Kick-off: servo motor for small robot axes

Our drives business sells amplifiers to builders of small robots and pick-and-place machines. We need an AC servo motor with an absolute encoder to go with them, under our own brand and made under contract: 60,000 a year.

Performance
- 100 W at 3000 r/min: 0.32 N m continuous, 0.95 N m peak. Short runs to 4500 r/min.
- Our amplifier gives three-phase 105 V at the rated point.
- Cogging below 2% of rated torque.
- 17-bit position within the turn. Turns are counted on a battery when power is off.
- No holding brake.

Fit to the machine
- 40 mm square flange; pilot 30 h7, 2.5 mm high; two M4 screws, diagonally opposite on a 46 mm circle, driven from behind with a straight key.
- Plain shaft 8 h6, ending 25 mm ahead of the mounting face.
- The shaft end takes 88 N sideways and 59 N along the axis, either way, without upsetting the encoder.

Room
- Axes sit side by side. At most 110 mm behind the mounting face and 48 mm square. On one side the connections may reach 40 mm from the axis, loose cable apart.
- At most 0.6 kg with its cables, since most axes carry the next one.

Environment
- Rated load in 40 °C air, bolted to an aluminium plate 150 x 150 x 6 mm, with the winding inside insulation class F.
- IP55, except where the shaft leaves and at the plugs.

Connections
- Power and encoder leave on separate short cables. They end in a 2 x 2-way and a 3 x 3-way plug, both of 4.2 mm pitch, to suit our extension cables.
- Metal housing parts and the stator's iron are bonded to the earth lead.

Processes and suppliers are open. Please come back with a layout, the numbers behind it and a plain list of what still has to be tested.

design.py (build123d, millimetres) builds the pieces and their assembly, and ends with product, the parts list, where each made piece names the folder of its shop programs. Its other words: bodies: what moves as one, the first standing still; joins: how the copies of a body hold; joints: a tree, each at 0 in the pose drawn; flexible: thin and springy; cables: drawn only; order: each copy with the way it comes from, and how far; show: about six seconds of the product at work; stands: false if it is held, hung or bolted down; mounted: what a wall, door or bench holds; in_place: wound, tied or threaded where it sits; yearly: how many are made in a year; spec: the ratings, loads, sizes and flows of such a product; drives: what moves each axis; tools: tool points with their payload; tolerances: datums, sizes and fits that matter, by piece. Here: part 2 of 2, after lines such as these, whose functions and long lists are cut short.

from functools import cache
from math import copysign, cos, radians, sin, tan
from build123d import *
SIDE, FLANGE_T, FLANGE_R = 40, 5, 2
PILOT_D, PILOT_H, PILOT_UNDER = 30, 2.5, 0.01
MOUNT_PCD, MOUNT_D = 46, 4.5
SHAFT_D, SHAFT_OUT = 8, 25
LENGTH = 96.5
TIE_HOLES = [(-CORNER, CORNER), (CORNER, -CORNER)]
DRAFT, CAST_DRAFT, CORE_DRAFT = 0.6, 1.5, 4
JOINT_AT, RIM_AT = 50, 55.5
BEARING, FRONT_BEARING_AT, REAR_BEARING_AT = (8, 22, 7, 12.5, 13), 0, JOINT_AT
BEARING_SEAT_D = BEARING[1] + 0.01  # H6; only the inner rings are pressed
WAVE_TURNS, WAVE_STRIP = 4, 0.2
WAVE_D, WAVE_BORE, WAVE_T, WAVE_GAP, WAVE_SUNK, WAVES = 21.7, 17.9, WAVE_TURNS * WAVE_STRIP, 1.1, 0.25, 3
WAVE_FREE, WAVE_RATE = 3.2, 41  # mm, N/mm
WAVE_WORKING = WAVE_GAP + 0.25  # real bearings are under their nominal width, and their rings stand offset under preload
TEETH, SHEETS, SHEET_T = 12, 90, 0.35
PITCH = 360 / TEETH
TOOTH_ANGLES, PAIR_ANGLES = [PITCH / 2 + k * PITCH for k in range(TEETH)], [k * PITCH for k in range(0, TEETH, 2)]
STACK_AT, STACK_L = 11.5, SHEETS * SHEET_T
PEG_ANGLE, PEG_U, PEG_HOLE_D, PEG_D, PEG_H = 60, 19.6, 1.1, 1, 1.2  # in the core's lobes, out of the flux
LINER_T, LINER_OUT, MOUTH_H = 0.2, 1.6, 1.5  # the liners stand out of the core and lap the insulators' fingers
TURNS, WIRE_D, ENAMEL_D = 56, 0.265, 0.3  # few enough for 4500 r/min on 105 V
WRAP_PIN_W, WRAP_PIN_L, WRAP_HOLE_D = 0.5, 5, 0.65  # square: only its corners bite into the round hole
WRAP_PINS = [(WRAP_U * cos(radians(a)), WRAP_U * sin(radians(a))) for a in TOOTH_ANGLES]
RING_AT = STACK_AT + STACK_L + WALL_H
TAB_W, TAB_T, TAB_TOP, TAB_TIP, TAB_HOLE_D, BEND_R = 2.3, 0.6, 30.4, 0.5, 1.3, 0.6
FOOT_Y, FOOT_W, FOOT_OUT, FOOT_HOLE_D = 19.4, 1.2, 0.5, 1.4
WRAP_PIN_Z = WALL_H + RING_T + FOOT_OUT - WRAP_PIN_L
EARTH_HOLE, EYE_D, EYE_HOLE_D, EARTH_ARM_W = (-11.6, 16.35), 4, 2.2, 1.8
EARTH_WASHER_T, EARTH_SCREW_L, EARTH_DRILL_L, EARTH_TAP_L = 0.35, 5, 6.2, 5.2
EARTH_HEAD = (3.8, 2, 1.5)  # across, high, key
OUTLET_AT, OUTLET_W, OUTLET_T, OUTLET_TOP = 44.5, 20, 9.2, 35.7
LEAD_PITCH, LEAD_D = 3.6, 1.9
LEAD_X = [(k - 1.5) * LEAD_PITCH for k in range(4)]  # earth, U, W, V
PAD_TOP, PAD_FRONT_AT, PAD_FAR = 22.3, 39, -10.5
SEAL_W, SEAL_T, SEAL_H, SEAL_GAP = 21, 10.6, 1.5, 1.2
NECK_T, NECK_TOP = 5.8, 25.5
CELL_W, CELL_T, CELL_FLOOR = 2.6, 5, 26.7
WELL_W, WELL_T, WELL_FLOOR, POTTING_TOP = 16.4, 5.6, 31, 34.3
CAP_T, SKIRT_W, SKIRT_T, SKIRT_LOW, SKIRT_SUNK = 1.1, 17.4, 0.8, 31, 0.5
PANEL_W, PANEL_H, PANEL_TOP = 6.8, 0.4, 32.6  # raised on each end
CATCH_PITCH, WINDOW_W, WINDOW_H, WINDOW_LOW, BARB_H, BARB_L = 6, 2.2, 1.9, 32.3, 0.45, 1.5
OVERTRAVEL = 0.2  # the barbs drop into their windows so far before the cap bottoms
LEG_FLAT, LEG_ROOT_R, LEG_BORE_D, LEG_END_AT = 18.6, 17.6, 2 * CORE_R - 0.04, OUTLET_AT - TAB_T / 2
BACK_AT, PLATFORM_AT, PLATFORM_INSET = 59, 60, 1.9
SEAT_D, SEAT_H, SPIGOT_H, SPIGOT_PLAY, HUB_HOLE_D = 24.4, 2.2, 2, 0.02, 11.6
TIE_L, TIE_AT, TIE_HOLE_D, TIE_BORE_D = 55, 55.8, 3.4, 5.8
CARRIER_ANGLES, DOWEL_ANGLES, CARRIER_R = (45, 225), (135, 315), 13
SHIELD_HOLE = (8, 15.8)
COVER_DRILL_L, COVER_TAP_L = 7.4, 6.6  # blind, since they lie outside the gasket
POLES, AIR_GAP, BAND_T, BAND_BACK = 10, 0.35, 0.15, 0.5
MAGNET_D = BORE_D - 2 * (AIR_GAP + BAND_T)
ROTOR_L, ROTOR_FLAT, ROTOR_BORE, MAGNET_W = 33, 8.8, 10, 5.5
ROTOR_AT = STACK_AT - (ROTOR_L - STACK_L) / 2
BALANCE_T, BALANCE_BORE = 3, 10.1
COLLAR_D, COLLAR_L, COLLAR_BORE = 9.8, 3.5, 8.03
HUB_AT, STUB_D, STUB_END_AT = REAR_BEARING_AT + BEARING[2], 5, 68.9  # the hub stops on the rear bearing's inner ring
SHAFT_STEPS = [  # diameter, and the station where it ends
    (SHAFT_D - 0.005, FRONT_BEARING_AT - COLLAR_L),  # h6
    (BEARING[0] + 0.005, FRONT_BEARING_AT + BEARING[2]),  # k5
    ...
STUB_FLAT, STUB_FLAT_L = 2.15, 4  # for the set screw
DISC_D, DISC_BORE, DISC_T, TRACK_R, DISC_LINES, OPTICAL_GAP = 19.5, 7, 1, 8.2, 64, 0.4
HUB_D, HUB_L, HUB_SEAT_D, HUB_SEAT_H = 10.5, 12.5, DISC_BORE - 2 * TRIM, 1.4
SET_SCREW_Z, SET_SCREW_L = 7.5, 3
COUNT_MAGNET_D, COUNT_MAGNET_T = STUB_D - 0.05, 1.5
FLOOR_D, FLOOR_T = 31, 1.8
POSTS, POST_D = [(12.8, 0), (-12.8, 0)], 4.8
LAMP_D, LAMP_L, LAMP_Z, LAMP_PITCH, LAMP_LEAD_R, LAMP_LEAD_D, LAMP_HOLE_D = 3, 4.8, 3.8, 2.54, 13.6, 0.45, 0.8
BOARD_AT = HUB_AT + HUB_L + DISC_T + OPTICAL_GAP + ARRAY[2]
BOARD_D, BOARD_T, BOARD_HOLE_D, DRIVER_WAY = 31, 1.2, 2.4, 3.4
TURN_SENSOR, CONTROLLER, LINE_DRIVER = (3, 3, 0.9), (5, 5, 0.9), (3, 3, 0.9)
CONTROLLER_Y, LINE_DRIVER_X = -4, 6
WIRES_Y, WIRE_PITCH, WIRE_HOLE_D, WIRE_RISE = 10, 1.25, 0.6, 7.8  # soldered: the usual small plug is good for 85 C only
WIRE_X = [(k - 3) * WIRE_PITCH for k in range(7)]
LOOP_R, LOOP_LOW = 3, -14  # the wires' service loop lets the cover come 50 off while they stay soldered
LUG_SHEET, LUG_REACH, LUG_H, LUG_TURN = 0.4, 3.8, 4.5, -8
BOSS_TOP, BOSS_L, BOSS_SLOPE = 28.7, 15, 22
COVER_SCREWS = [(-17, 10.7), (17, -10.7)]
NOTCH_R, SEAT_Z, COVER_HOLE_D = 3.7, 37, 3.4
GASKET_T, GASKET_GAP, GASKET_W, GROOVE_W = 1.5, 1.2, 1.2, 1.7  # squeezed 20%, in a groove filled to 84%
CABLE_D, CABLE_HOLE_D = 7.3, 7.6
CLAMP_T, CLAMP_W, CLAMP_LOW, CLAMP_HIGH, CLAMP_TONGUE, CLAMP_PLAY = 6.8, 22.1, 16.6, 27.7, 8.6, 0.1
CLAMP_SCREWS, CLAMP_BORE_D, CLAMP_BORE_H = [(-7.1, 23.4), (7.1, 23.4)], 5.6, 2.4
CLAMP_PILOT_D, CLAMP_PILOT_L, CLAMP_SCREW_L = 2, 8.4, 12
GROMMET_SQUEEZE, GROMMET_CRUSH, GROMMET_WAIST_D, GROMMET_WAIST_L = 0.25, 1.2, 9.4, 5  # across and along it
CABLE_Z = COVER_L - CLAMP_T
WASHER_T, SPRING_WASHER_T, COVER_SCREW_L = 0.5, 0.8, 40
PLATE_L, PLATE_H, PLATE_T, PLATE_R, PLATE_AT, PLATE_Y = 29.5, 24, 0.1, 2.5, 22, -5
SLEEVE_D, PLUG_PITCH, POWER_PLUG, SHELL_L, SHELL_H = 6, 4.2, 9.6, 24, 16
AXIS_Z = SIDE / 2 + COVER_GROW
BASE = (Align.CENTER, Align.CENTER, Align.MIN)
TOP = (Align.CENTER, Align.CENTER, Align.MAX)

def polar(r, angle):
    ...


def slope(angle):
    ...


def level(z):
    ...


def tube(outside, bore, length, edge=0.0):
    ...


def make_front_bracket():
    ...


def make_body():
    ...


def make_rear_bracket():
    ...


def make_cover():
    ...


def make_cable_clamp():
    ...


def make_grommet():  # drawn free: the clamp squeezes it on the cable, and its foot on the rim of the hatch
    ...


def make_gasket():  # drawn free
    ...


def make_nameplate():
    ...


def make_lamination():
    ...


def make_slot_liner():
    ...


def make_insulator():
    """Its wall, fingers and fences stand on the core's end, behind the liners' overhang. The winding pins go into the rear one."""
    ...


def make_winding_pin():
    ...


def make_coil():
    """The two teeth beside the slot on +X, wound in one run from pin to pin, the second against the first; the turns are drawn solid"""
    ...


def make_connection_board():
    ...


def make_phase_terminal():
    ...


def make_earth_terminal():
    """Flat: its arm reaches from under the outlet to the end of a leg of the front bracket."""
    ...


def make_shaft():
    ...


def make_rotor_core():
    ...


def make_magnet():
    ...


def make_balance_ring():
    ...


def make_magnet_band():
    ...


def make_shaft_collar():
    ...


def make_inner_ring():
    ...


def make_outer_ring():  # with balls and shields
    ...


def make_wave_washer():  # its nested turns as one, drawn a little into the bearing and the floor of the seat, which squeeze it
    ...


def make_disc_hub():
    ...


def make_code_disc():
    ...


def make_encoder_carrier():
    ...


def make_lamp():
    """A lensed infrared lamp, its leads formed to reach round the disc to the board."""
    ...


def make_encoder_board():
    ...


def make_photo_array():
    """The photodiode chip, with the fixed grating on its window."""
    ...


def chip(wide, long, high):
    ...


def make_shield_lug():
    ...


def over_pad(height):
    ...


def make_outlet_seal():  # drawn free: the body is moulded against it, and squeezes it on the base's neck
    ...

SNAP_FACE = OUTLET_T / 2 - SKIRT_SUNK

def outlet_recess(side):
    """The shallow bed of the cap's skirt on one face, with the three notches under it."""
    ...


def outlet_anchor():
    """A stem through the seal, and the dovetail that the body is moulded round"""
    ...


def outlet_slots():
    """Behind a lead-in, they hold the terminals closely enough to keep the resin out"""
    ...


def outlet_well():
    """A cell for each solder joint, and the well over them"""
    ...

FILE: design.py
@cache
def make_outlet_base():
    neck, top, barb = over_pad(NECK_TOP), over_pad(OUTLET_TOP - CAP_T), over_pad(WINDOW_LOW + OVERTRAVEL)
    with BuildPart() as part:
        with BuildSketch(level(neck)):
            Rectangle(OUTLET_T, OUTLET_W - 2 * PANEL_H)
        extrude(amount=top - neck, taper=DRAFT)
        with BuildSketch(level(neck)):
            Rectangle(PANEL_W, OUTLET_W)
        extrude(amount=PANEL_TOP - NECK_TOP, taper=DRAFT)
        with BuildSketch(level(neck)):
            Rectangle(NECK_T, OUTLET_W)
        extrude(amount=neck - SEAL_GAP, dir=(0, 0, -1), taper=DRAFT)
        add(outlet_anchor())
        for side in (1, -1):
            add(outlet_recess(side), mode=Mode.SUBTRACT)
            for y in (-CATCH_PITCH, 0, CATCH_PITCH):
                with BuildSketch(Plane.XZ.offset(y)):
                    root, tip = side * SNAP_FACE, side * (SNAP_FACE + BARB_H)
                    Polygon((root, barb), (tip, barb), (tip, barb + 0.4), (root, barb + BARB_L), align=None)
                extrude(amount=WINDOW_W / 2 - 0.2, both=True)
        for room in (outlet_slots(), outlet_well()):
            add(room, mode=Mode.SUBTRACT)
    return part.part


@cache
def make_potting():
    """Fills cells and well: it insulates and seals the four solder joints, and holds each lead by its insulation"""
    with BuildPart() as part:
        add(outlet_well())
        split(bisect_by=level(over_pad(POTTING_TOP)), keep=Keep.BOTTOM)
        with Locations((0, 0, over_pad(TAB_TOP))), GridLocations(0, LEAD_PITCH, 1, len(LEAD_X)):
            Box(TAB_T, TAB_W, TAB_TOP - CELL_FLOOR, align=TOP, mode=Mode.SUBTRACT)
            Cylinder(LEAD_D / 2, OUTLET_TOP - TAB_TOP, align=BASE, mode=Mode.SUBTRACT)
    return part.part


@cache
def make_outlet_cap():
    """Z is from the underside of its top."""
    under = OUTLET_TOP - CAP_T
    inside, outside = SNAP_FACE + 0.05, SNAP_FACE + 0.05 + SKIRT_T
    with BuildPart() as part:
        with BuildSketch():
            RectangleRounded(2 * outside, OUTLET_W - 2 * PANEL_H, 0.9)
        extrude(amount=CAP_T)
        fillet(part.edges().group_by(Axis.Z)[-1], CAP_T / 2)
        for side in (1, -1):
            with BuildSketch(Plane.YZ.offset(side * inside)) as skirt:
                Rectangle(SKIRT_W, under - SKIRT_LOW, align=(Align.CENTER, Align.MAX))
                fillet(skirt.vertices().group_by(Axis.Y)[0], 0.8)
                with Locations((0, WINDOW_LOW - under)), GridLocations(CATCH_PITCH, 0, 3, 1):
                    Rectangle(WINDOW_W, WINDOW_H, align=(Align.CENTER, Align.MIN), mode=Mode.SUBTRACT)
            extrude(amount=side * SKIRT_T)
        with BuildSketch():
            Rectangle(2 * inside, OUTLET_W)
        extrude(amount=under - SKIRT_LOW, dir=(0, 0, -1), taper=-DRAFT, mode=Mode.SUBTRACT)
        with GridLocations(0, LEAD_PITCH, 1, len(LEAD_X)):
            Cylinder(LEAD_D / 2 + 0.15, CAP_T, align=BASE, mode=Mode.SUBTRACT)
    return part.part


# ---- Plugs: Z runs from the cable's end toward the mating face, Y is up


@cache
def make_power_plug():  # Mini-Fit 2 x 2, pitch 4.2; ways 1 and 4 are square, 2 and 3 keyed, 3 and 4 on the latch's side
    body, nose = 11.6, 8
    with BuildPart() as part:
        Box(POWER_PLUG, POWER_PLUG, body, align=BASE)
        with BuildSketch(level(body)) as silos:
            with GridLocations(PLUG_PITCH, PLUG_PITCH, 2, 2):
                Rectangle(3.6, 3.6)
            chamfer([v for v in silos.vertices() if v.X * v.Y < 0 and abs(v.Y - (0.3 if v.Y > 0 else -3.9)) < 0.1], 0.8)
            with GridLocations(PLUG_PITCH, PLUG_PITCH, 2, 2):
                Rectangle(1.8, 1.8, mode=Mode.SUBTRACT)
        extrude(amount=nose)
        with GridLocations(PLUG_PITCH, PLUG_PITCH, 2, 2):
            Box(3.3, 3.3, 4, align=BASE, mode=Mode.SUBTRACT)
        with BuildSketch(Plane.YZ):
            top = POWER_PLUG / 2
            Polygon((top, 7), (top + 1.6, 7), (top + 2.6, 1), (top + 3.6, 1), (top + 2.8, 8), (top + 2.8, 16), (top + 1, 16), (top + 1, 14.5),
                    (top + 1.8, 14.5), (top + 1.8, 8.5), (top, 8.5), align=None)
        extrude(amount=1.7, both=True)
    return part.part


@cache
def make_encoder_plug():  # Mini Mate-N-Lok 3 x 3, pitch 4.2
    with BuildPart() as part:
        Box(14, 14, 22, align=BASE)
        Box(16.5, 15, 12, align=BASE)
        with Locations((0, 0, 22)), GridLocations(PLUG_PITCH, PLUG_PITCH, 3, 3):
            Box(3.5, 3.5, 9, align=TOP, mode=Mode.SUBTRACT)
        with Locations((0, 7, 12)):
            Box(3, 2, 6, align=BASE)
        for side in (1, -1):
            with BuildSketch(Plane.XZ):
                Polygon(*[(side * x, z) for x, z in ((7, 17), (10.5, 5), (11.3, 5), (8.6, 19), (7, 20))], align=None)
            extrude(amount=2, both=True)
    return part.part


SHELL_SCREWS = [(x, 3.5) for x in (-6, 6)]


@cache
def make_backshell():  # its two halves as one
    with BuildPart() as part:
        for z, wide, high in ((0, 17, 11), (9, 17, 11), (16, 23, SHELL_H), (SHELL_L, 23, SHELL_H)):
            with BuildSketch(level(z)):
                RectangleRounded(wide, high, 1.5)
        loft(ruled=True)
        Cylinder(CABLE_HOLE_D / 2, SHELL_L, align=BASE, mode=Mode.SUBTRACT)
        with Locations((0, 0, SHELL_L)):
            Box(13, 11, 10, align=TOP, mode=Mode.SUBTRACT)
        with Locations(*[Plane((x, 5.5, z), z_dir=(0, 1, 0)) for x, z in SHELL_SCREWS]):
            CounterBoreHole(1.7 / 2, 4.4 / 2, 1.8, 9.5)
        with Locations((0, 0, 4)):
            Box(18, 0.3, 8, mode=Mode.SUBTRACT)
    return part.part


# ---- Fasteners


def pan_screw(d, length, head, height, point=0.0):
    with BuildPart() as part:
        Cylinder(head / 2, height, align=BASE)
        fillet(part.edges().group_by(Axis.Z)[-1], height / 2)
        Cylinder(d / 2, length - point, align=TOP)
        if point:
            with Locations((0, 0, -length)):
                Cone(d / 10, d / 2, point, align=BASE)
        else:
            chamfer(part.edges().group_by(Axis.Z)[0], d * 0.12)
        with BuildSketch(Plane.XZ):
            Polygon((-head * 0.28, height), (-head * 0.08, height * 0.35), (head * 0.08, height * 0.35), (head * 0.28, height), align=None)
        wing = extrude(amount=head * 0.06, both=True, mode=Mode.PRIVATE)
        with PolarLocations(0, 2, angular_range=180):
            add(wing, mode=Mode.SUBTRACT)
    return part.part


def socket_screw(d, length, head, height, key):
    with BuildPart() as part:
        Cylinder(d / 2, length, align=TOP)
        chamfer(part.edges().group_by(Axis.Z)[0], d * 0.12)
        if height:
            Cylinder(head / 2, height, align=BASE)
            chamfer(part.edges().group_by(Axis.Z)[-1], 0.25)
        with BuildSketch(level(height)):
            RegularPolygon(key / 2, 6, major_radius=False)
        extrude(amount=-d / 2, mode=Mode.SUBTRACT)
    return part.part


def make_spring_washer():
    with BuildPart() as part:
        add(tube(6.2, 3.1, SPRING_WASHER_T))
        with Locations((0, -2.3, 0)):
            Box(0.3, 3, SPRING_WASHER_T, align=BASE, mode=Mode.SUBTRACT)
    return part.part


# ---- Places

MOTOR = Location(Plane((0, 0, AXIS_Z), x_dir=(0, -1, 0), z_dir=(-1, 0, 0)))
UP, DOWN, FRONT, REAR = [0, 0, 1], [0, 0, -1], [1, 0, 0], [-1, 0, 0]


def at(station, x=0.0, y=0.0, turn=0.0):
    return MOTOR * Pos(x, y, station) * Rot(0, 0, turn)


def spot(station, x=0.0, y=0.0):
    return list(at(station, x, y).position)


def on_outlet(height):
    return Pos(*spot(OUTLET_AT, 0, height))


def pigtail(start, bearing, radius, lies_at, runs):
    """Frames along a cable that rises from start, arches over toward bearing and lands; then (straight, turn to the left) on the floor."""
    frames = [Pos(*start) * Rot(0, 0, bearing)]

    def bend(angle, way=1, flat=False):
        for _ in range(round(angle / 45)):
            pivot = Pos(0, way * radius, 0) if flat else Pos(way * radius, 0, 0)
            frames.append(frames[-1] * pivot * (Rot(-way * 45, 0, 0) if flat else Rot(0, way * 45, 0)) * pivot.inverse())

    bend(180)
    frames.append(frames[-1] * Pos(0, 0, start[2] - radius - lies_at))
    bend(90, -1)
    for straight, turn in runs:
        frames.append(frames[-1] * Pos(0, 0, straight))
        bend(abs(turn), 1 if turn > 0 else -1, flat=True)
    return frames


def along(frames, x=0.0, y=0.0):
    return [["frame", list((f * Pos(x, y, 0)).position), list(f.z_axis.direction)] for f in frames]


def lying(frame, ahead, height):
    """The place of a plug that lies on the floor beyond a cable's last frame."""
    end = (frame * Pos(0, 0, ahead)).position
    return Location(Plane((end.X, end.Y, height), x_dir=Vector(UP).cross(frame.z_axis.direction), z_dir=frame.z_axis.direction))


CABLE_AT = RIM_AT + CABLE_Z
ENCODER_RUN = pigtail(spot(CABLE_AT, 0, BOSS_TOP + 2), 62, 23, CABLE_D / 2, [(70, -180)])
POWER_RUN = pigtail(spot(OUTLET_AT, 0, OUTLET_TOP + 2), 40, 21, POWER_PLUG / 2, [(60, 90), (35, 0)])
SHELL_PLACE = lying(ENCODER_RUN[-1], 16, SHELL_H / 2)
POWER_PLUG_PLACE = lying(POWER_RUN[-1], 10, POWER_PLUG / 2)
STACK_MIDDLE = STACK_AT + STACK_L / 2
PLATE_PLACE = Location(Plane(spot(PLATE_AT, SIDE / 2 - (SIDE / 2 + PLATE_Y) * slope(DRAFT), PLATE_Y), x_dir=FRONT, z_dir=(0, -1, slope(DRAFT))))
SEAT_AT = RIM_AT + SEAT_Z

if __name__ == "__main__":
    m2_screw, board_screw, shell_screw = pan_screw(2, 6, 4, 1.6), pan_screw(2.2, 9.5, 4.2, 1.83, 1.76), pan_screw(2.2, 6.5, 4.2, 1.83, 1.76)
    tie_screw, cover_screw, clamp_screw = socket_screw(3, TIE_L, 5.5, 3, 2.5), pan_screw(3, COVER_SCREW_L, 5.6, 2.4), pan_screw(2.5, CLAMP_SCREW_L, 4.8, 2.07, 2)
    plain_washer, spring_washer = tube(7, 3.2, WASHER_T), make_spring_washer()
    assembly = Compound(children=[
        at(0) * make_front_bracket(),  # Front bracket-1
        at(0) * make_body(),  # Body-1
        *[at(STACK_AT + k * SHEET_T) * make_lamination() for k in range(SHEETS)],  # Lamination
        *[at(STACK_AT - LINER_OUT, turn=k * PITCH) * make_slot_liner() for k in range(TEETH)],  # Slot liner
        at(STACK_AT, turn=PEG_ANGLE) * Rot(180, 0, 0) * make_insulator(),  # Insulator-1
        at(STACK_AT + STACK_L, turn=PEG_ANGLE) * make_insulator(),  # Insulator-2
        *[at(STACK_AT + STACK_L + WRAP_PIN_Z, *p, turn=a) * make_winding_pin() for p, a in zip(WRAP_PINS, TOOTH_ANGLES)],  # Winding pin
        *[at(STACK_MIDDLE, turn=a) * make_coil() for a in PAIR_ANGLES],  # Coil
        at(RING_AT) * make_connection_board(),  # Connection board-1
        *[at(OUTLET_AT, x, FOOT_Y) * make_phase_terminal() for x in LEAD_X[1:]],  # Phase terminal
        at(OUTLET_AT, LEAD_X[0], FOOT_Y) * make_earth_terminal(),  # Earth terminal-1
        at(LEG_END_AT + TAB_T, *EARTH_HOLE) * tube(EYE_D, EYE_HOLE_D, EARTH_WASHER_T),  # Earth washer-1
        at(LEG_END_AT + TAB_T + EARTH_WASHER_T, *EARTH_HOLE) * socket_screw(2, EARTH_SCREW_L, *EARTH_HEAD),  # Earth screw-1
        PLATE_PLACE * make_nameplate(),  # Nameplate-1
        at(FRONT_BEARING_AT) * make_outer_ring(),  # Front bearing outer-1
        at(FRONT_BEARING_AT) * make_inner_ring(),  # Front bearing inner-1
        at(0) * make_shaft(),  # Shaft-1
        at(FRONT_BEARING_AT - COLLAR_L) * make_shaft_collar(),  # Shaft collar-1
        at(ROTOR_AT) * make_rotor_core(),  # Rotor core-1
        *[at(ROTOR_AT, turn=k * 360 / POLES) * make_magnet() for k in range(POLES)],  # Magnet
        *[at(z) * make_balance_ring() for z in (ROTOR_AT - BALANCE_T, ROTOR_AT + ROTOR_L)],  # Balance ring
        at(ROTOR_AT + BAND_BACK) * make_magnet_band(),  # Magnet band-1
        at(REAR_BEARING_AT) * make_outer_ring(),  # Rear bearing outer-1
        at(REAR_BEARING_AT) * make_inner_ring(),  # Rear bearing inner-1
        at(FRONT_BEARING_AT - WAVE_GAP - WAVE_SUNK) * make_wave_washer(),  # Wave washer-1
        at(JOINT_AT) * make_rear_bracket(),  # Rear bracket-1
        *[at(TIE_AT, *p) * tie_screw for p in TIE_HOLES],  # Tie screw
        at(PLATFORM_AT) * make_encoder_carrier(),  # Encoder carrier-1
        *[at(PLATFORM_AT + FLOOR_T, *polar(CARRIER_R, a)) * m2_screw for a in CARRIER_ANGLES],  # Carrier screw
        at(PLATFORM_AT + LAMP_Z, 0, -TRACK_R) * make_lamp(),  # Lamp-1
        at(HUB_AT) * make_disc_hub(),  # Disc hub-1
        at(HUB_AT + SET_SCREW_Z, 0, STUB_FLAT + SET_SCREW_L) * Rot(-90, 0, 0) * socket_screw(2, SET_SCREW_L, 0, 0, 0.9),  # Set screw-1
        at(HUB_AT + HUB_L) * make_code_disc(),  # Code disc-1
        at(HUB_AT + HUB_L + HUB_SEAT_H - COUNT_MAGNET_T) * tube(COUNT_MAGNET_D, 0, COUNT_MAGNET_T, 0.15),  # Count magnet-1
        at(BOARD_AT) * make_encoder_board(),  # Encoder board-1
        at(BOARD_AT, 0, -TRACK_R) * Rot(180, 0, 0) * make_photo_array(),  # Photo array-1
        at(BOARD_AT) * Rot(180, 0, 0) * chip(*TURN_SENSOR),  # Turn sensor-1
        at(BOARD_AT + BOARD_T, 0, CONTROLLER_Y) * chip(*CONTROLLER),  # Controller-1
        at(BOARD_AT + BOARD_T, LINE_DRIVER_X, CONTROLLER_Y) * chip(*LINE_DRIVER),  # Line driver-1
        *[at(BOARD_AT + BOARD_T, *p) * board_screw for p in POSTS],  # Board screw
        at(PLATFORM_AT, *SHIELD_HOLE, turn=LUG_TURN) * make_shield_lug(),  # Shield lug-1
        at(PLATFORM_AT + LUG_SHEET, *SHIELD_HOLE) * m2_screw,  # Shield screw-1
        at(BACK_AT - (GASKET_T - GASKET_GAP) / 2) * make_gasket(),  # Gasket-1
        at(RIM_AT) * make_cover(),  # Cover-1
        *[at(SEAT_AT, *p) * plain_washer for p in COVER_SCREWS],  # Plain washer
        *[at(SEAT_AT + WASHER_T, *p) * spring_washer for p in COVER_SCREWS],  # Spring washer
        *[at(SEAT_AT + WASHER_T + SPRING_WASHER_T, *p) * cover_screw for p in COVER_SCREWS],  # Cover screw
        Pos(*spot(CABLE_AT, 0, CLAMP_LOW - GROMMET_CRUSH / 2)) * make_grommet(),  # Grommet-1
        at(CABLE_AT) * make_cable_clamp(),  # Cable clamp-1
        *[at(LENGTH - CLAMP_BORE_H, *p) * clamp_screw for p in CLAMP_SCREWS],  # Clamp screw
        on_outlet(PAD_TOP) * make_outlet_seal(),  # Outlet seal-1
        on_outlet(PAD_TOP) * make_outlet_base(),  # Outlet base-1
        on_outlet(PAD_TOP) * make_potting(),  # Potting-1
        on_outlet(OUTLET_TOP - CAP_T) * make_outlet_cap(),  # Outlet cap-1
        POWER_PLUG_PLACE * make_power_plug(),  # Power plug-1
        SHELL_PLACE * make_backshell(),  # Backshell-1
        *[SHELL_PLACE * Pos(x, 5.5 - 1.8, z) * Rot(-90, 0, 0) * shell_screw for x, z in SHELL_SCREWS],  # Backshell screw
        SHELL_PLACE * Pos(0, 0, SHELL_L) * make_encoder_plug(),  # Encoder plug-1
    ])

# ---- What the shop is told

ROTOR = ["Shaft-1", "Shaft collar-1", "Rotor core-1", *[f"Magnet-{k + 1}" for k in range(POLES)], "Balance ring-1", "Balance ring-2", "Magnet band-1",
         "Front bearing inner-1", "Rear bearing inner-1", "Disc hub-1", "Set screw-1", "Code disc-1", "Count magnet-1"]


def copies(piece, count):
    return [f"{piece}-{k + 1}" for k in range(count)]


def put(names, way, travel):
    return {"put": [names] if isinstance(names, str) else names, "from": way, "travel": travel}


def way(place):
    return list(place.z_axis.direction)


def fit(drawn, z, nominal, low, high):
    """The limits of a round face on the axis, from the deviations of its ISO 286 class in micrometres."""
    return {"at": [0, 0, z], "d": drawn, "size": [round(nominal + deviation / 1000 - drawn, 3) for deviation in (low, high)]}


def power_lead(k, colour, column, row):
    """From its terminal in the outlet, through the sleeve, to its way in the plug."""
    start = [["frame", spot(OUTLET_AT, LEAD_X[k], height), UP] for height in (TAB_TOP, OUTLET_TOP + 0.5)]
    end = [POWER_PLUG_PLACE * Pos(column * PLUG_PITCH / 2, row * PLUG_PITCH / 2, z) for z in (0, 4)]
    return {"d": LEAD_D, "finish": colour, "through": start + along(POWER_RUN[1:], -row * LEAD_D / 2, column * LEAD_D / 2) + along(end)}


def service_loop(x, rise_to):
    """Down behind the board, round, and up again."""
    down, up, turn = LOOP_AT + 3 * LOOP_R, LOOP_AT + LOOP_R, LOOP_LOW + LOOP_R
    return [["frame", spot(station, x, y), heading] for station, y, heading in
            ((down, WIRES_Y / 2, DOWN), (down, turn, DOWN), (up + LOOP_R, LOOP_LOW, FRONT), (up, turn, UP), (up, rise_to, UP))]


def signal_wire(k, colour):
    """From the end of the jacket, round the service loop, to its hole in the board."""
    x, (dx, dz) = WIRE_X[k], polar(2, 180 - 30 * k)
    end = [["frame", spot(station, x, WIRES_Y), FRONT] for station in (LOOP_AT, BOARD_AT + BOARD_T)]
    return {"d": 0.8, "finish": colour, "through": [["frame", spot(CABLE_AT + dz * (-1) ** k, dx, JACKET_END), DOWN], *service_loop(x, WIRES_Y - LOOP_R), *end]}


def drain_wire():
    """The shield's, round the same loop and past the board's edge to its lug."""
    x = WIRE_X[-1] + WIRE_PITCH
    end = [["frame", list((LUG_MOUTH * Pos(0, 0, z)).position), FRONT] for z in (BOARD_AT - PLATFORM_AT, -2)]
    return {"d": 0.8, "finish": "green plastic", "through": [["frame", spot(CABLE_AT, 2.9, JACKET_END), DOWN], *service_loop(x, WIRES_Y - LOOP_R), *end]}


JACKET_END, LOOP_AT = CLAMP_LOW - 1, BOARD_AT + BOARD_T + WIRE_RISE
LUG_MOUTH = at(PLATFORM_AT, *SHIELD_HOLE, turn=LUG_TURN) * Pos(-LUG_REACH, 0, LUG_H)
LAMINATIONS, LINERS, COILS, MAGNETS = copies("Lamination", SHEETS), copies("Slot liner", TEETH), copies("Coil", len(PAIR_ANGLES)), copies("Magnet", POLES)
WINDING_PINS = copies("Winding pin", TEETH)
TERMINALS = [*copies("Phase terminal", 3), "Earth terminal-1"]
ENCODER_PLUG = "Mini Mate-N-Lok plug, 3 x 3 ways, pitch 4.2, with crimp contacts and backshell"
BLACK, ZINC = "#2a2a2c plastic", "zinc steel"

product = {
    "name": "AC servo motor, 100 W, with absolute encoder",
    "yearly": 60000,
    "pieces": {
        "Front bracket": {"folder": "front_bracket", "material": "aluminium A380", "finish": "aluminium"},
        "Body": {"folder": "body", "material": "bakelite", "finish": "#323234 paint"},
        "Lamination": {"folder": "lamination", "material": "electrical steel M270-35A", "finish": "steel"},
        "Slot liner": {"bought": "creased slot insulation, class F film 0.2 mm", "material": "PET", "finish": "white plastic", "grams": 0.13, "flexible": True},  # PEN
        "Insulator": {"folder": "insulator", "material": "PBT-GF30 V0", "finish": "#e8e2cf plastic"},
        "Winding pin": {"bought": f"square bobbin pin {WRAP_PIN_W} x {WRAP_PIN_W} x {WRAP_PIN_L}, tinned", "material": "phosphor bronze", "finish": "tin", "grams": 0.011},
        "Coil": {"bought": f"enamelled copper winding wire {WIRE_D} mm, {ENAMEL_D} over the enamel, class F, 2 x {TURNS} turns", "material": "copper", "finish": "copper", "grams": 4.6},
        "Connection board": {"folder": "connection_board", "material": "FR4", "finish": "green plastic"},
        "Phase terminal": {"folder": "phase_terminal", "material": "brass C260", "finish": "tin"},
        "Earth terminal": {"folder": "earth_terminal", "material": "brass C260", "finish": "tin"},
        "Earth washer": {"bought": "serrated safety washer for M2, 4 x 2.2", "material": "spring steel", "finish": ZINC, "grams": 0.03},
        "Earth screw": {"bought": f"ISO4762 M2x{EARTH_SCREW_L}", "finish": ZINC},
        "Nameplate": {"folder": "nameplate", "material": "PET", "finish": "white plastic"},
        "Front bearing outer": {"bought": "BEARING 608"},
        "Front bearing inner": {"bought": "BEARING 608"},
        "Shaft": {"folder": "shaft", "material": "steel C45", "finish": "steel"},
        "Shaft collar": {"folder": "shaft_collar", "material": "stainless steel 303", "finish": "stainless steel"},
        "Rotor core": {"folder": "rotor_core", "material": "sintered steel", "finish": "steel"},

        "Magnet": {"bought": f"NdFeB arc magnet N42SH {MAGNET_W} x {MAGNET_D / 2 - ROTOR_FLAT:.1f} x {ROTOR_L}, nickel plated", "material": "NdFeB", "finish": "nickel", "grams": 3.1},
        "Balance ring": {"folder": "balance_ring", "material": "brass C260", "finish": "brass"},
        "Magnet band": {"bought": "glass banding tape 0.15 mm, resin impregnated", "material": "glass fibre", "finish": "#c9c08a plastic", "grams": 0.6},
        "Rear bearing outer": {"bought": "BEARING 608"},
        "Rear bearing inner": {"bought": "BEARING 608"},
        "Wave washer": {"bought": f"nested wave spring for a 22 mm bearing, {WAVE_TURNS} turns of {WAVE_STRIP} strip, {WAVE_FREE} high, {WAVE_RATE * (WAVE_FREE - WAVE_WORKING):.0f} N at {WAVE_WORKING:.2f}",
                        "material": "spring steel", "finish": "blackened steel", "grams": 0.74, "flexible": True},
        "Rear bracket": {"folder": "rear_bracket", "material": "aluminium A380", "finish": "#262628 paint",
                         "threads": [{"male": False, "d": 3, "pitch": 0.5, "from": [*p, BACK_AT - JOINT_AT], "to": [*p, BACK_AT - JOINT_AT - COVER_TAP_L]} for p in COVER_SCREWS]},
        "Tie screw": {"bought": f"ISO4762 M3x{TIE_L}", "finish": ZINC},
        "Encoder carrier": {"folder": "encoder_carrier", "material": "PPS-GF40", "finish": "#e3d8bd plastic"},
        "Carrier screw": {"bought": "ISO7045 M2x6"},
        "Lamp": {"bought": "infrared LED 3 mm, 850 nm, 20 mA, for 125 C, with collimating lens", "material": "epoxy", "finish": "#b9c3d6 plastic", "grams": 0.2},
        "Disc hub": {"folder": "disc_hub", "material": "brass C360", "finish": "brass"},
        "Set screw": {"bought": f"ISO4026 M2x{SET_SCREW_L}"},
        "Code disc": {"bought": f"chrome-on-glass code disc {DISC_D} x {DISC_BORE} x {DISC_T}, nonius tracks", "material": "glass", "finish": "clear", "grams": 0.7},
        "Count magnet": {"bought": "NdFeB disc magnet, magnetised across, for a 5 mm seat", "material": "NdFeB", "finish": "nickel", "grams": 0.2},
        "Encoder board": {"folder": "encoder_board", "material": "FR4", "finish": "green plastic"},
        "Photo array": {"bought": "photodiode array chip with grating, nonius, differential amplifiers and lamp regulator, 3.3 V 15 mA, for 125 C", "material": "epoxy", "finish": "black plastic", "grams": 0.1},
        "Turn sensor": {"bought": "Hall turn counter chip for battery running, 3 x 3, for 125 C", "material": "epoxy", "finish": "black plastic", "grams": 0.03},
        "Controller": {"bought": "microcontroller with 12-bit converters, 5 x 5, for 125 C", "material": "epoxy", "finish": "black plastic", "grams": 0.07},
        "Line driver": {"bought": "RS-485 line driver, 3 x 3, for 125 C", "material": "epoxy", "finish": "black plastic", "grams": 0.03},
        "Board screw": {"bought": "TAPPING 2.2x9.5"},
        "Shield lug": {"bought": "ring terminal M2, angled, tinned", "material": "copper", "finish": "tin", "grams": 0.14},
        "Shield screw": {"bought": "ISO7045 M2x6"},
        "Gasket": {"folder": "gasket", "material": "rubber NBR hydrogenated", "finish": "black rubber"},
        "Cover": {"folder": "cover", "material": "PBT-GF30 V0", "finish": BLACK},
        "Plain washer": {"bought": "ISO7089 M3", "finish": ZINC},
        "Spring washer": {"bought": "spring washer DIN 127 M3", "material": "spring steel", "finish": ZINC, "grams": 0.1},
        "Cover screw": {"bought": f"cross pan head screw JIS B 1111, M3, {COVER_SCREW_L} long", "material": "steel", "finish": ZINC, "grams": 2.4,
                        "threads": [{"male": True, "d": 3, "pitch": 0.5, "from": [0, 0, 0], "to": [0, 0, -COVER_SCREW_L]}]},
        "Grommet": {"folder": "grommet", "material": "rubber NBR", "finish": "black rubber"},
        "Cable clamp": {"folder": "cable_clamp", "material": "PBT-GF30 V0", "finish": BLACK},
        "Clamp screw": {"bought": f"TAPPING 2.5x{CLAMP_SCREW_L}", "finish": ZINC},
        "Outlet seal": {"folder": "outlet_seal", "material": "silicone", "finish": "black rubber"},
        "Outlet base": {"folder": "outlet_base", "material": "PBT-GF30 V0", "finish": BLACK},
        "Potting": {"bought": "two-part epoxy potting compound, class F", "material": "epoxy", "finish": "black plastic", "grams": 0.7},
        "Outlet cap": {"folder": "outlet_cap", "material": "PA6 V0", "finish": BLACK, "flexible": True},
        "Power plug": {"bought": "Mini-Fit plug, 2 x 2 ways, pitch 4.2, 600 V 9 A, with crimp contacts", "material": "PA6", "finish": "#f4efe2 plastic", "grams": 2.5},
        "Backshell": {"bought": ENCODER_PLUG, "material": "PA6", "finish": "black plastic", "grams": 5},
        "Backshell screw": {"bought": "TAPPING 2.2x6.5", "finish": ZINC},
        "Encoder plug": {"bought": ENCODER_PLUG, "material": "PA6", "finish": "black plastic", "grams": 6},
    },
    "bodies": {"frame": ["Front bracket-1"], "rotor": ROTOR},
    # Carrier and set screws go in with thread lock; earth, shield and tie screws go in dry, metal on metal
    "joins": [
        *[[a, b, "glue"] for a, b in zip(LAMINATIONS, LAMINATIONS[1:])],  # self-bonding varnish, baked under load
        *[[coil, insulator, "tie"] for coil in COILS for insulator in copies("Insulator", 2)],
        *[[pin, "Insulator-2", "press"] for pin in WINDING_PINS],
        *[[coil, WINDING_PINS[2 * k + end], "solder"] for k, coil in enumerate(COILS) for end in (-1, 0)],
        *[[end, "Connection board-1", "solder"] for end in WINDING_PINS + TERMINALS[:3]],
        *[["Body-1", held, "overmould"] for held in ("Front bracket-1", *LAMINATIONS, *LINERS, *COILS, *copies("Insulator", 2), *WINDING_PINS, "Connection board-1", *TERMINALS,
                                                    "Earth washer-1", "Earth screw-1", "Outlet base-1", "Outlet seal-1")],
        ["Nameplate-1", "Body-1", "glue"],
        *[[ring, "Shaft-1", "press"] for ring in ("Rotor core-1", "Front bearing inner-1", "Rear bearing inner-1")],
        ["Shaft collar-1", "Shaft-1", "glue"],
        *[[bonded, "Rotor core-1", "glue"] for bonded in MAGNETS + copies("Balance ring", 2)],
        *[["Magnet band-1", magnet, "glue"] for magnet in MAGNETS],
        ["Code disc-1", "Disc hub-1", "glue"],
        ["Count magnet-1", "Disc hub-1", "glue"],
        ["Lamp-1", "Encoder carrier-1", "glue"],
        *[[lead, "Encoder board-1", "solder"] for lead in ("Lamp-1", "Photo array-1", "Turn sensor-1", "Controller-1", "Line driver-1")],
        ["Rear bracket-1", "Body-1", "glue"],  # liquid flange sealant, which parts for repair; the tie screws hold the joint
        ["Potting-1", "Outlet base-1", "glue"],
        ["Outlet cap-1", "Outlet base-1", "snap"],
    ],
    "tolerances": {
        "Shaft": {"general": f"ISO 2768-mK; both bearing seats {BEARING[0]} k5", "features": [
            fit(SHAFT_STEPS[2][0], STACK_MIDDLE, ROTOR_BORE, 23, 29),  # rotor core s5
            fit(SHAFT_STEPS[4][0], REAR_BEARING_AT + BEARING[2] / 2, BEARING[0], 1, 7),  # rear bearing k5
        ]},
        "Front bracket": {"general": f"NADCA precision; pilot {PILOT_D} h7", "features": [
            fit(PILOT_D - PILOT_UNDER, -PILOT_H / 2, PILOT_D, -21, 0),  # pilot h7
            fit(BEARING_SEAT_D, FRONT_BEARING_AT + BEARING[2] / 2, BEARING[1], 0, 13),  # bearing seat H6
        ]},
        "Body": {"features": [fit(SEAT_D, JOINT_AT - SEAT_H / 2, SEAT_D, 0, 21)]},  # spigot's seat H7
        "Rear bracket": {"features": [
            fit(SEAT_D - SPIGOT_PLAY, -SPIGOT_H / 2, SEAT_D, -28, -7),  # spigot g7
            fit(BEARING_SEAT_D, BEARING[2] / 2, BEARING[1], 0, 13),  # bearing seat H6
        ]},
    },
    "joints": [{"name": "shaft", "type": "hinge", "on": "frame", "moves": "rotor", "at": spot(0), "axis": FRONT}],
    # 0.315 N m/A at the shaft when hot (0.336 cold) x 1.02 A rated and 3.15 A peak; 4500 r/min
    "drives": [{"joint": "shaft", "by": [LAMINATIONS[SHEETS // 2], "Magnet-1"], "rated": 0.32, "peak": 0.95, "speed": 4500 * 6, "brake": False}],
    "tools": [{"on": "Shaft-1", "at": spot(-SHAFT_OUT), "payload_kg": 9}],
    # Rails, all from the servo amplifier, which also holds the overload trip, the dynamic brake and the stop circuit:
    #   U, V, W: three-phase, up to 105 V, 1.02 A rated, 3.15 A peak; red, white and black lead (0.65 mm2), soldered to the terminals; connection board, winding pins, coils
    #   earth: green lead, earth terminal, its own screw in a leg of the front bracket, which grips every sheet of the core; tie screws, rear bracket
    #   encoder: 5 V 0.1 A and 0 V; battery 3.6 V for the turn count, changed with the 5 V on; two RS-485 pairs; all by the encoder cable, soldered to the board
    #   shield: drain wire to the lug on the rear bracket
    "cables": [
        power_lead(0, "green plastic", 1, 1),  # earth, way 4
        power_lead(1, "red plastic", -1, -1),  # U, way 1
        power_lead(2, "black plastic", -1, 1),  # W, way 3
        power_lead(3, "white plastic", 1, -1),  # V, way 2
        {"d": SLEEVE_D, "finish": "black rubber", "through": along(POWER_RUN[1:])},
        {"d": CABLE_D, "finish": "black rubber", "through": [["frame", spot(CABLE_AT, 0, JACKET_END), UP], *along(ENCODER_RUN + [SHELL_PLACE, SHELL_PLACE * Pos(0, 0, SHELL_L)])]},
        *[signal_wire(k, f"{colour} plastic") for k, colour in enumerate(("red", "black", "orange", "blue", "white", "yellow", "grey"))],
        drain_wire(),
    ],
    "order": [
        {"put": ["Front bracket-1"]},
        {"group": "stator", "steps": [
            {"put": LAMINATIONS[:1]},
            *[put(sheet, REAR, 5) for sheet in LAMINATIONS[1:]],
            put(LINERS, REAR, 40),
            put("Insulator-1", FRONT, 10),
            put("Insulator-2", REAR, 10),
            put(WINDING_PINS, REAR, 8),
            *[{"put": [coil], "in_place": "wound"} for coil in COILS],
        ]},
        put("@stator", REAR, 45),  # pressed between the legs, down to their shoulders
        put("Earth terminal-1", REAR, 15),
        put("Earth washer-1", REAR, 15),
        put("Earth screw-1", REAR, 15),
        {"group": "connections", "steps": [{"put": ["Connection board-1"]}, put(TERMINALS[:3], FRONT, 10)]},
        put("@connections", REAR, 15),
        {"group": "outlet", "steps": [{"put": ["Outlet base-1"]}, put("Outlet seal-1", DOWN, 8)]},
        put("@outlet", UP, 15),
        put("Body-1", REAR, 50),  # moulded round what stands there, not slid on
        put("Nameplate-1", [0, -1, 0], 10),
        put("Wave washer-1", REAR, 60),
        {"group": "rotor", "steps": [
            {"put": ["Shaft-1"]},
            put("Balance ring-2", FRONT, 80),
            put("Rotor core-1", FRONT, 75),
            *[put(magnet, list(at(0, turn=k * 360 / POLES).x_axis.direction), 8) for k, magnet in enumerate(MAGNETS)],
            put("Balance ring-1", FRONT, 45),
            {"put": ["Magnet band-1"], "in_place": "wound"},
            put(["Rear bearing inner-1", "Rear bearing outer-1"], REAR, 25),
            put(["Front bearing inner-1", "Front bearing outer-1"], FRONT, 40),
            put("Shaft collar-1", FRONT, 30),
        ]},
        put("@rotor", REAR, 85),
        put("Rear bracket-1", REAR, 25),
        put(copies("Tie screw", 2), REAR, 65),
        {"group": "carrier", "steps": [{"put": ["Encoder carrier-1"]}, put("Lamp-1", REAR, 20)]},
        put("@carrier", REAR, 15),
        put(copies("Carrier screw", 2), REAR, 22),  # drawn tight through the board's notches, once the carrier is trimmed on the live signals
        put("Disc hub-1", REAR, 20),
        put("Set screw-1", UP, 20),
        put("Code disc-1", REAR, 10),  # centred within 0.002 by its tracks, on the turning shaft under a camera, then cured by UV light
        put("Count magnet-1", REAR, 10),
        put("Gasket-1", REAR, 30),
        {"group": "board", "steps": [{"put": ["Encoder board-1"]}, put(["Photo array-1", "Turn sensor-1"], FRONT, 6), put(["Controller-1", "Line driver-1"], REAR, 6)]},
        put("@board", REAR, 12),  # with the harness's wires, led through the cover's hatch, soldered to it; the cover waits beside, on the service loop
        put(copies("Board screw", 2), REAR, 15),  # the rotor is then locked by direct current, and the poles' angle stored in the controller

        put("Shield lug-1", REAR, 25),
        put("Shield screw-1", REAR, 30),
        put("Cover-1", REAR, 35),
        put(copies("Plain washer", 2), REAR, 10),
        put(copies("Spring washer", 2), REAR, 10),
        put(copies("Cover screw", 2), REAR, 48),
        put("Grommet-1", REAR, 15),
        put("Cable clamp-1", REAR, 12),
        put(copies("Clamp screw", 2), REAR, 15),
        {"put": ["Potting-1"], "in_place": "poured"},  # after the leads, threaded through the cap, are soldered to their terminals
        put("Outlet cap-1", UP, 8),
        put("Power plug-1", way(POWER_PLUG_PLACE), 10),
        put(["Backshell-1", "Encoder plug-1"], UP, 20),  # the halves close round plug and cable
        put(copies("Backshell screw", 2), UP, 12),
    ],
    "show": [
        {"move": {"shaft": 90}, "seconds": 0.7},
        {"move": {"shaft": 180}, "seconds": 0.7},
        {"move": {"shaft": -180}, "seconds": 1.2},
        {"move": {"shaft": 1080}, "seconds": 2.2, "steady": True},
        {"move": {"shaft": 720}, "seconds": 1.2},
    ],
    "stands": False,
    "mounted": ["Front bracket-1"],
    "spec": {
        "grams": 530,  # with both pigtails, about 60 g
        "volts": 105,
        "watts": 100,
        "ip": 55,
        "mates": [["Front bracket-1", f"PCD {MOUNT_PCD}"]],
        "loads": [{"on": "Shaft-1", "newtons": 88, "way": DOWN, "at": spot(-SHAFT_OUT)}, {"on": "Shaft-1", "newtons": 59, "way": REAR, "at": spot(-SHAFT_OUT)},
                  {"joint": "shaft", "newton_metres": 0.95}],
    },
}
